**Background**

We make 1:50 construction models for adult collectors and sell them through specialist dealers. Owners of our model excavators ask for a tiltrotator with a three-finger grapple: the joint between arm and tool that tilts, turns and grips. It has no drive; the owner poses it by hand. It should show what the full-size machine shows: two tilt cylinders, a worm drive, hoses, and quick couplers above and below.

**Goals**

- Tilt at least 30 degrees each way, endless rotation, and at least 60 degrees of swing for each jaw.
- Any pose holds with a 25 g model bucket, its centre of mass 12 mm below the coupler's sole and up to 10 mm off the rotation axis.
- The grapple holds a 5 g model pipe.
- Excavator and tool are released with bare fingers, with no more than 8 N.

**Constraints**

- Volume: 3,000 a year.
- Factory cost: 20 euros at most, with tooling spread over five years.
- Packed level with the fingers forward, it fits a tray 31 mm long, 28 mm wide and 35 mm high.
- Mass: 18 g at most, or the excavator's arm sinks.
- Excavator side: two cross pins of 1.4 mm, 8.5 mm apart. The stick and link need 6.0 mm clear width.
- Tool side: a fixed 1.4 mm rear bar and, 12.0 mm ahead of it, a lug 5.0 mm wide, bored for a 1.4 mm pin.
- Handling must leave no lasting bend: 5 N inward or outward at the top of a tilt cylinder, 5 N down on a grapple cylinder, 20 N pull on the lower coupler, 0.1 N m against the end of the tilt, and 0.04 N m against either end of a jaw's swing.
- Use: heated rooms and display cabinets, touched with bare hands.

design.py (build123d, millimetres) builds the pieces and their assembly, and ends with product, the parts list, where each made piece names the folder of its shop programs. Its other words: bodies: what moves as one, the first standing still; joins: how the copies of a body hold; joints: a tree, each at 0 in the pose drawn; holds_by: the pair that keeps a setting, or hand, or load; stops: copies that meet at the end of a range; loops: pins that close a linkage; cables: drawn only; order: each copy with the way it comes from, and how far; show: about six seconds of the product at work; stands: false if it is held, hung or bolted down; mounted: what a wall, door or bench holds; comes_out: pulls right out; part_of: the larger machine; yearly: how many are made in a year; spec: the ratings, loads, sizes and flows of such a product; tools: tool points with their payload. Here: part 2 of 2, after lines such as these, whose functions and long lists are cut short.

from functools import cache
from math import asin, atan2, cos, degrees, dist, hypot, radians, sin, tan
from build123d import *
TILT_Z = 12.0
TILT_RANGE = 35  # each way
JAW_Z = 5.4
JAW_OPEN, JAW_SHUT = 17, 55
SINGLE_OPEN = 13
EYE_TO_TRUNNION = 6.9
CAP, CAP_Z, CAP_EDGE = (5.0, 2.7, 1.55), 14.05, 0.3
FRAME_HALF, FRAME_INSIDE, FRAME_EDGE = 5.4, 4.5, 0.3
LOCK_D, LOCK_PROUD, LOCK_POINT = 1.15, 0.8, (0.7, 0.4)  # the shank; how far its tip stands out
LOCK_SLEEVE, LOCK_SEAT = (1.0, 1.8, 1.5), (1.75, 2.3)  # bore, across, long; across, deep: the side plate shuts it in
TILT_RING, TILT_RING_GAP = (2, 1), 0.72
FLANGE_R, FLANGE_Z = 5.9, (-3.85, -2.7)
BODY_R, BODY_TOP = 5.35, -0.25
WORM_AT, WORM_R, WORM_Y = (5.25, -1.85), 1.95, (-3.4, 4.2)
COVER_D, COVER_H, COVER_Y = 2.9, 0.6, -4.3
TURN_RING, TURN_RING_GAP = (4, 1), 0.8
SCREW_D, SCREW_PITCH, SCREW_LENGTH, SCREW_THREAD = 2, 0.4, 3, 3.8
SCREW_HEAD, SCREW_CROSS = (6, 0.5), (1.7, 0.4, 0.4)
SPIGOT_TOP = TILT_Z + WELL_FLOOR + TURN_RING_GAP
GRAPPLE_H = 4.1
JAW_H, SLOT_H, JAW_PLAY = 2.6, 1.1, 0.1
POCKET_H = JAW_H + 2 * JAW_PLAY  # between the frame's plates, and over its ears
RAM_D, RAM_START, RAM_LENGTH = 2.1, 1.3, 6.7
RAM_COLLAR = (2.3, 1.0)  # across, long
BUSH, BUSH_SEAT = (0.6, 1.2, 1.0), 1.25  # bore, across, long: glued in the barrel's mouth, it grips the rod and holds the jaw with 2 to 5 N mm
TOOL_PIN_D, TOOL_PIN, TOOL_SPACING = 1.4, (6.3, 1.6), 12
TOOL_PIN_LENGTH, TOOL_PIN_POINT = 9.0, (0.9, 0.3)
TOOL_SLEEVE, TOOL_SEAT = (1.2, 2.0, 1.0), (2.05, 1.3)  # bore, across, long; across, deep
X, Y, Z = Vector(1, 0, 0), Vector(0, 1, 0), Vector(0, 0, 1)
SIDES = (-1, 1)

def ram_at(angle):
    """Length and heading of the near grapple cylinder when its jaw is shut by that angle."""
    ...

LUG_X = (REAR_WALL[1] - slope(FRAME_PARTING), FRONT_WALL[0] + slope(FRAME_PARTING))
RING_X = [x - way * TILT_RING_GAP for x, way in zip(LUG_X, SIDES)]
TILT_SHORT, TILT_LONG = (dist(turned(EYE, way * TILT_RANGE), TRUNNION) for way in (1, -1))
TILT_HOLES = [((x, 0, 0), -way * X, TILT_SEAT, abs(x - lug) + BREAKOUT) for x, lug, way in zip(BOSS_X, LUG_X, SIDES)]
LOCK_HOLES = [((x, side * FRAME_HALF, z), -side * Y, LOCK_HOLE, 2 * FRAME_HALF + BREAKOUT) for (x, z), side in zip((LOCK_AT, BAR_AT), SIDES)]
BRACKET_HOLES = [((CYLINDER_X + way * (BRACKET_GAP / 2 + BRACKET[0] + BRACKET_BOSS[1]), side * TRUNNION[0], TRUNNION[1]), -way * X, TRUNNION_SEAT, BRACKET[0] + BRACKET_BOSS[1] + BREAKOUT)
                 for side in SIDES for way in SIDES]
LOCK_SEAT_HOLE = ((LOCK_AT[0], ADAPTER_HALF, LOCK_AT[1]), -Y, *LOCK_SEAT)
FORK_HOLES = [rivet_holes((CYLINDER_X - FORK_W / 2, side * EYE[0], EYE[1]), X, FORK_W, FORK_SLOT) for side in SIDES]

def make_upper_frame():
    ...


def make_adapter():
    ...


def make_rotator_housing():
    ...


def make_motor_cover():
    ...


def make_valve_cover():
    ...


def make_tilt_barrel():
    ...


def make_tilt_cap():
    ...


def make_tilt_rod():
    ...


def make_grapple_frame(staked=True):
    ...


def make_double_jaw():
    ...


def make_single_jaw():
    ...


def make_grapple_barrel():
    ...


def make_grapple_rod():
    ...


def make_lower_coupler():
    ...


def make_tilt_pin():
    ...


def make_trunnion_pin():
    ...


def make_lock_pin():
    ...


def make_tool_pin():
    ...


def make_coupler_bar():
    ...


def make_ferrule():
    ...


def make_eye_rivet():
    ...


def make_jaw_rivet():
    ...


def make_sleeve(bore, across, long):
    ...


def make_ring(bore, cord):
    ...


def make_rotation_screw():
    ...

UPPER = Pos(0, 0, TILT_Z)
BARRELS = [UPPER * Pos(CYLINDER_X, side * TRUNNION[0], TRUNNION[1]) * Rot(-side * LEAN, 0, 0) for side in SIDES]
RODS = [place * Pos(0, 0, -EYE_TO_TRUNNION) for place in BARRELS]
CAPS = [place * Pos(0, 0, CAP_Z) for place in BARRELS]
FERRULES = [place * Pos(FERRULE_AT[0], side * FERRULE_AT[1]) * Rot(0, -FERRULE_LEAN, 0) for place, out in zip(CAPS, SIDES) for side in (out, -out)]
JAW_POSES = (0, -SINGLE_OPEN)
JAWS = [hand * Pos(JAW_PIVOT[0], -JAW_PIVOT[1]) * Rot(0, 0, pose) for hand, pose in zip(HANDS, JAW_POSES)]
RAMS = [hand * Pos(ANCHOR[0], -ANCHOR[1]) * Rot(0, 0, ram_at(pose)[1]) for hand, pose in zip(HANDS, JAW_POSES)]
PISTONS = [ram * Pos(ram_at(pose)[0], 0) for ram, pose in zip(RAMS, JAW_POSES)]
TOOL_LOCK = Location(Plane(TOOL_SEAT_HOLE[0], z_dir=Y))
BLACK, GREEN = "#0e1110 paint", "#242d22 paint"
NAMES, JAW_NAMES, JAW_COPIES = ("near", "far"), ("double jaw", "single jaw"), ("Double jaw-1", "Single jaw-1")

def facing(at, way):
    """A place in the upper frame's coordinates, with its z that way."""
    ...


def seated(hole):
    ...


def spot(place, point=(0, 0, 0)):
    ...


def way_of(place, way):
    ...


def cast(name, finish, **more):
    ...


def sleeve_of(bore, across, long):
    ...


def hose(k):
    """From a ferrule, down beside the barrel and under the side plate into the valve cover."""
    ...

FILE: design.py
if __name__ == "__main__":
    tilt_barrel, tilt_cap, tilt_rod, ferrule = make_tilt_barrel(), make_tilt_cap(), make_tilt_rod(), make_ferrule()
    tilt_pin, trunnion_pin, tilt_ring = make_tilt_pin(), make_trunnion_pin(), make_ring(*TILT_RING)
    grapple_barrel, grapple_rod, jaw_bush = make_grapple_barrel(), make_grapple_rod(), make_sleeve(*BUSH)
    rivet, jaw_rivet = make_eye_rivet(), make_jaw_rivet()
    assembly = Compound(children=[
        UPPER * make_upper_frame(),  # Upper frame-1
        UPPER * make_adapter(),  # Adapter-1
        seated(LOCK_HOLES[0]) * make_lock_pin(),  # Lock pin-1
        seated(LOCK_SEAT_HOLE) * Pos(0, 0, -LOCK_SEAT[1]) * make_sleeve(*LOCK_SLEEVE),  # Lock sleeve-1
        seated(LOCK_HOLES[1]) * make_coupler_bar(),  # Coupler bar-1
        UPPER * make_rotator_housing(),  # Rotator housing-1
        facing((WORM_AT[0], COVER_Y, WORM_AT[1]), -Y) * make_motor_cover(),  # Motor cover-1
        UPPER * Pos(0, 0, BODY_TOP) * make_valve_cover(),  # Valve cover-1
        *[seated(hole) * tilt_pin for hole in TILT_HOLES],  # Tilt pin
        *[facing(((x + lug) / 2, 0, 0), X) * tilt_ring for x, lug in zip(RING_X, LUG_X)],  # Tilt ring
        *[seated(hole) * trunnion_pin for hole in BRACKET_HOLES],  # Trunnion pin
        *[place * tilt_barrel for place in BARRELS],  # Tilt barrel
        *[place * tilt_cap for place in CAPS],  # Tilt cap
        *[place * tilt_rod for place in RODS],  # Tilt rod
        *[place * ferrule for place in FERRULES],  # Ferrule
        *[seated(holes[0]) * rivet for holes in FORK_HOLES],  # Eye rivet
        Pos(0, 0, JAW_Z) * make_grapple_frame(),  # Grapple frame-1
        Location() * make_lower_coupler(),  # Lower coupler-1
        TOOL_LOCK * make_tool_pin(),  # Tool pin-1
        TOOL_LOCK * Pos(0, 0, -TOOL_SEAT[1]) * make_sleeve(*TOOL_SLEEVE),  # Tool sleeve-1
        Pos(0, 0, SPIGOT_TOP - TURN_RING_GAP / 2) * make_ring(*TURN_RING),  # Rotation ring-1
        Pos(0, 0, SPIGOT_TOP) * make_rotation_screw(),  # Rotation screw-1
        JAWS[0] * make_double_jaw(),  # Double jaw-1
        JAWS[1] * make_single_jaw(),  # Single jaw-1
        *[place * Pos(RAM_LENGTH, 0) * Rot(0, -90, 0) * jaw_bush for place in RAMS],  # Jaw bush
        *[place * grapple_barrel for place in RAMS],  # Grapple barrel
        *[place * Rot(0, -90, 0) * grapple_rod for place in PISTONS],  # Grapple rod
        *[Pos(place.position + Z * GRAPPLE_H / 2) * jaw_rivet for place in JAWS],  # Jaw rivet
        *[Pos(place.position + Z * grip / 2) * rivet for places, grip in ((PISTONS, JAW_H), (RAMS, POCKET_H)) for place in places],  # Eye rivet
    ])

product = {
    "name": "OQTR E33 tiltrotator with grapple, 1:50 die-cast miniature",
    "yearly": 3000,
    "part_of": "1:50 model excavator",
    "stands": False,
    "mounted": ["Adapter-1"],
    "pieces": {
        **cast("Upper frame", BLACK), **cast("Adapter", GREEN), **cast("Rotator housing", GREEN), **cast("Motor cover", BLACK), **cast("Valve cover", BLACK),
        **cast("Tilt barrel", BLACK), **cast("Tilt cap", BLACK), **cast("Grapple frame", BLACK, set=True), **cast("Lower coupler", BLACK),
        **cast("Double jaw", BLACK), **cast("Single jaw", BLACK), **cast("Grapple barrel", BLACK),
        "Grapple rod": {"folder": "grapple_rod", "material": "bolt steel 23MnB4", "finish": "blackened steel"},
        "Tilt rod": {"folder": "tilt_rod", "material": "bolt steel 23MnB4", "finish": "nickel"},
        "Lock pin": {"folder": "lock_pin", "material": "cold-heading steel C10C", "finish": "nickel"},
        "Tilt pin": {"folder": "tilt_pin", "material": "cold-heading steel C10C", "finish": "blackened steel"},
        "Trunnion pin": {"folder": "trunnion_pin", "material": "cold-heading steel C10C", "finish": "blackened steel"},
        "Ferrule": {"folder": "ferrule", "material": "brass C260", "finish": "nickel"},
        "Coupler bar": {"folder": "coupler_bar", "material": "cold-heading steel C10C", "finish": "blackened steel"},
        "Tool pin": {"folder": "tool_pin", "material": "cold-heading steel C10C", "finish": "blackened steel"},
        "Eye rivet": {"folder": "eye_rivet", "material": "cold-heading steel C10C", "finish": "blackened steel"},
        "Jaw rivet": {"folder": "jaw_rivet", "material": "cold-heading steel C10C", "finish": "blackened steel"},
        # The rings, sleeves and bushes are drawn as sold, reaching into what squeezes them
        "Tilt ring": {"bought": f"ORING {TILT_RING[0]}x{TILT_RING[1]}", "material": "rubber NBR"},
        "Rotation ring": {"bought": f"ORING {TURN_RING[0]}x{TURN_RING[1]}", "material": "rubber NBR"},
        "Jaw bush": {**sleeve_of(*BUSH), "grams": 0.001},
        "Lock sleeve": {**sleeve_of(*LOCK_SLEEVE), "grams": 0.003},
        "Tool sleeve": {**sleeve_of(*TOOL_SLEEVE), "grams": 0.002},
        "Rotation screw": {"bought": f"wafer-head screw M{SCREW_D} x {SCREW_LENGTH}, head {SCREW_HEAD[0]} x {SCREW_HEAD[1]}, cross recess, with nylon locking patch", "material": "steel", "finish": "zinc steel",
                           "grams": 0.17, "threads": [{"male": True, "d": SCREW_D, "pitch": SCREW_PITCH, "from": [0, 0, 0], "to": [0, 0, -SCREW_LENGTH]}]},
    },
    "bodies": {
        # The adapter counts as one with the frame, though it slides forward off the bar and lifts out once the lock pin is drawn
        "frame": ["Upper frame-1", "Adapter-1", "Lock sleeve-1", "Coupler bar-1", "Tilt pin-1", "Tilt pin-2", *[f"Trunnion pin-{k}" for k in (1, 2, 3, 4)]],
        "lock pin": ["Lock pin-1"],
        "housing": ["Rotator housing-1", "Motor cover-1", "Valve cover-1", "Tilt ring-1", "Tilt ring-2", "Eye rivet-1", "Eye rivet-2"],
        "grapple": ["Grapple frame-1", "Lower coupler-1", "Tool sleeve-1", "Rotation ring-1", "Rotation screw-1", "Jaw rivet-1", "Jaw rivet-2", "Eye rivet-5", "Eye rivet-6"],
        "tool pin": ["Tool pin-1"],
        **{f"{name} barrel": [f"Tilt barrel-{n + 1}", f"Tilt cap-{n + 1}", f"Ferrule-{2 * n + 1}", f"Ferrule-{2 * n + 2}"] for n, name in enumerate(NAMES)},
        **{f"{name} rod": [f"Tilt rod-{n + 1}"] for n, name in enumerate(NAMES)},
        **{name: [JAW_COPIES[n], f"Eye rivet-{n + 3}"] for n, name in enumerate(JAW_NAMES)},
        **{f"{name} barrel": [f"Grapple barrel-{n + 1}", f"Jaw bush-{n + 1}"] for n, name in enumerate(JAW_NAMES)},
        **{f"{name} rod": [f"Grapple rod-{n + 1}"] for n, name in enumerate(JAW_NAMES)},
    },
    "joins": [
        ["Coupler bar-1", "Upper frame-1", "press"], ["Lock sleeve-1", "Adapter-1", "press"],
        *[[f"Trunnion pin-{k}", "Upper frame-1", "press"] for k in (1, 2, 3, 4)],
        *[[f"Tilt pin-{k}", "Upper frame-1", "press"] for k in (1, 2)],
        *[[f"Tilt ring-{k}", "Rotator housing-1", "press"] for k in (1, 2)],
        *[[f"Eye rivet-{k + 1}", fork, "press"] for k, fork in enumerate(("Rotator housing-1", "Rotator housing-1", *JAW_COPIES, "Grapple frame-1", "Grapple frame-1"))],
        *[[f"Jaw rivet-{k}", "Grapple frame-1", "press"] for k in (1, 2)],
        ["Motor cover-1", "Rotator housing-1", "glue"], ["Valve cover-1", "Rotator housing-1", "glue"], ["Tool sleeve-1", "Lower coupler-1", "glue"],
        *[[f"Tilt cap-{k}", f"Tilt barrel-{k}", "glue"] for k in (1, 2)],
        *[[f"Ferrule-{k + 1}", f"Tilt cap-{k // 2 + 1}", "glue"] for k in range(4)],
        *[[f"Jaw bush-{k}", f"Grapple barrel-{k}", "glue"] for k in (1, 2)],
        ["Grapple frame-1", "Lower coupler-1", "stake"],
    ],
    "joints": [
        {"name": "tilt", "type": "hinge", "on": "frame", "moves": "housing", "at": [0, 0, TILT_Z], "axis": [1, 0, 0], "range": [-TILT_RANGE, TILT_RANGE], "holds_by": ["Tilt ring-1", "Upper frame-1"]},
        {"name": "rotation", "type": "hinge", "on": "housing", "moves": "grapple", "at": [0, 0, TILT_Z + FLANGE_Z[0]], "axis": [0, 0, 1], "holds_by": ["Rotation ring-1", "Rotator housing-1"]},
        *[{"name": name, "type": "hinge", "on": "grapple", "moves": name, "at": spot(JAWS[n]), "axis": way_of(JAWS[n], Z),
           "range": [-JAW_OPEN - JAW_POSES[n], JAW_SHUT - JAW_POSES[n]], "holds_by": [f"Jaw bush-{n + 1}", f"Grapple rod-{n + 1}"]} for n, name in enumerate(JAW_NAMES)],
        {"name": "lock", "type": "slide", "on": "frame", "moves": "lock pin", "at": spot(seated(LOCK_HOLES[0])), "axis": [0, -1, 0],
         "range": [0, 2 * FRAME_HALF + LOCK_PROUD], "comes_out": True, "holds_by": ["Lock sleeve-1", "Lock pin-1"]},
        {"name": "tool lock", "type": "slide", "on": "grapple", "moves": "tool pin", "at": spot(TOOL_LOCK), "axis": [0, 1, 0],
         "range": [0, TOOL_PIN_LENGTH], "comes_out": True, "holds_by": ["Tool sleeve-1", "Tool pin-1"]},
        # Trunnions and anchors swing only as far as their loops let them, about 11 and 4 degrees, and list no range
        *[{"name": f"{name} trunnion", "type": "hinge", "on": "frame", "moves": f"{name} barrel", "at": spot(BARRELS[n]), "axis": [1, 0, 0]} for n, name in enumerate(NAMES)],
        *[{"name": f"{name} stroke", "type": "slide", "on": f"{name} barrel", "moves": f"{name} rod", "at": spot(BARRELS[n]), "axis": way_of(BARRELS[n], -Z),
           "range": [TILT_SHORT - EYE_TO_TRUNNION, TILT_LONG - EYE_TO_TRUNNION]} for n, name in enumerate(NAMES)],
        *[{"name": f"{name} anchor", "type": "hinge", "on": "grapple", "moves": f"{name} barrel", "at": spot(RAMS[n]), "axis": [0, 0, 1]} for n, name in enumerate(JAW_NAMES)],
        *[{"name": f"{name} stroke", "type": "slide", "on": f"{name} barrel", "moves": f"{name} rod", "at": spot(RAMS[n], (RAM_LENGTH, 0, 0)), "axis": way_of(RAMS[n], X),
           "range": [ram_at(end)[0] - ram_at(JAW_POSES[n])[0] for end in (-JAW_OPEN, JAW_SHUT)]} for n, name in enumerate(JAW_NAMES)],
    ],
    "loops": [
        *[{"between": [f"{name} rod", "housing"], "at": spot(RODS[n]), "axis": [1, 0, 0]} for n, name in enumerate(NAMES)],
        *[{"between": [f"{name} rod", name], "at": spot(PISTONS[n]), "axis": [0, 0, 1]} for n, name in enumerate(JAW_NAMES)],
    ],
    "stops": [
        *[{"joint": "tilt", "at": side * TILT_RANGE, "between": [f"Tilt rod-{n + 1}", f"Tilt barrel-{n + 1}"]} for n, side in enumerate(SIDES)],
        *[{"joint": name, "at": -JAW_OPEN - JAW_POSES[n], "between": [f"Grapple rod-{n + 1}", f"Grapple barrel-{n + 1}"]} for n, name in enumerate(JAW_NAMES)],
        *[{"joint": name, "at": JAW_SHUT - JAW_POSES[n], "between": [JAW_COPIES[n], "Grapple frame-1"]} for n, name in enumerate(JAW_NAMES)],
    ],
    # The miniature has no supply and no drives: its four hoses are dummies of soft PVC cord, glued in at both ends after the last step.
    "cables": [hose(k) for k in range(4)],
    "tools": [{"on": "Lower coupler-1", "at": [TOOL_PIN[0] - TOOL_SPACING / 2, 0, TOOL_PIN[1]], "payload_kg": 0.025}],  # a die-cast bucket
    "order": [
        {"put": ["Grapple frame-1"]},
        {"put": ["Lower coupler-1"], "from": [0, 0, -1], "travel": 6},
        {"put": ["Tool sleeve-1"], "from": [0, 1, 0], "travel": 4},
        *[step for n, name in enumerate(JAW_NAMES) for step in (
            {"group": f"{name} cylinder", "steps": [
                {"put": [f"Grapple barrel-{n + 1}"]},
                {"put": [f"Jaw bush-{n + 1}"], "from": way_of(RAMS[n], X), "travel": 3},
                {"put": [f"Grapple rod-{n + 1}"], "from": way_of(RAMS[n], X), "travel": 7}]},
            {"put": [JAW_COPIES[n]], "from": [0, SIDES[n], 0], "travel": 8},
            {"put": [f"Jaw rivet-{n + 1}"], "from": [0, 0, 1], "travel": 7},
            {"put": [f"@{name} cylinder"], "from": [0, SIDES[n], 0], "travel": 8},
            {"put": [f"Eye rivet-{n + 3}", f"Eye rivet-{n + 5}"], "from": [0, 0, 1], "travel": 7})],
        {"group": "rotator", "steps": [
            {"put": ["Rotator housing-1"]},
            {"put": ["Motor cover-1"], "from": [0, -1, 0], "travel": 5},
            *[step for n in (0, 1) for step in ({"put": [f"Tilt rod-{n + 1}"], "from": way_of(RODS[n], Z), "travel": 5}, {"put": [f"Eye rivet-{n + 1}"], "from": [-1, 0, 0], "travel": 5})]]},
        {"put": ["@rotator"], "from": [0, 0, 1], "travel": 6},
        *[{"put": [copy], "from": [0, 0, 1], "travel": 9} for copy in ("Rotation ring-1", "Rotation screw-1", "Valve cover-1")],
        {"group": "top", "steps": [{"put": ["Upper frame-1"]}, {"put": ["Coupler bar-1"], "from": [0, 1, 0], "travel": 12}]},
        *[{"put": [f"Tilt ring-{k + 1}"], "from": [way, 0, 0], "travel": 3} for k, way in enumerate(SIDES)],
        {"put": ["@top"], "from": [0, 0, 1], "travel": 14},
        *[{"put": [f"Tilt pin-{k + 1}"], "from": [way, 0, 0], "travel": 6} for k, way in enumerate(SIDES)],
        *[step for n, name in enumerate(NAMES) for step in (
            {"group": f"{name} cylinder", "steps": [
                {"put": [f"Tilt cap-{n + 1}"]},
                {"put": [f"Ferrule-{2 * n + 1}", f"Ferrule-{2 * n + 2}"], "from": way_of(FERRULES[2 * n], -Z), "travel": 2},
                {"put": [f"Tilt barrel-{n + 1}"], "from": way_of(BARRELS[n], -Z), "travel": 3}]},
            {"put": [f"@{name} cylinder"], "from": way_of(BARRELS[n], Z), "travel": 10})],
        *[{"put": [f"Trunnion pin-{k + 1}", f"Trunnion pin-{k + 3}"], "from": [way, 0, 0], "travel": 4} for k, way in enumerate(SIDES)],
        {"group": "adapter", "steps": [{"put": ["Adapter-1"]}, {"put": ["Lock sleeve-1"], "from": [0, 1, 0], "travel": 4}]},
        {"put": ["@adapter"], "path": [[1.8, 0, 0], [0, 0, 10]]},
        {"put": ["Lock pin-1"], "from": [0, -1, 0], "travel": 13},
        {"put": ["Tool pin-1"], "from": [0, 1, 0], "travel": 11},
    ],
    "show": [
        {"move": {"double jaw": -JAW_OPEN + 1, "single jaw": SINGLE_OPEN - JAW_OPEN + 1, "tilt": -25}, "seconds": 1},
        {"move": {"double jaw": JAW_SHUT - 10, "single jaw": JAW_SHUT + SINGLE_OPEN - 10}, "seconds": 1},
        {"move": {"tilt": 0, "rotation": 90}, "seconds": 1},
        {"move": {"rotation": 360}, "seconds": 1.6},
        {"move": {"tilt": 30}, "seconds": 0.8},
        {"move": {"tilt": 0, "double jaw": 0, "single jaw": 0}, "seconds": 1},
    ],
    "spec": {"size": [27, 25, 32], "grams": 15, "loads": [
        {"on": "Tilt barrel-1", "newtons": 5, "way": [0, 1, 0], "at": spot(BARRELS[0], (0, 0, CAP_Z))},
        {"on": "Grapple barrel-1", "newtons": 5, "way": [0, 0, -1], "at": spot(RAMS[0], (RAM_LENGTH - RAM_COLLAR[1], 0, 0))},
        {"on": "Lower coupler-1", "newtons": 20, "way": [0, 0, -1], "at": [TOOL_PIN[0] - TOOL_SPACING / 2, 0, TOOL_PIN[1]]},
        {"joint": "tilt", "newton_metres": 0.1}, *[{"joint": name, "newton_metres": 0.04} for name in JAW_NAMES]]},
}
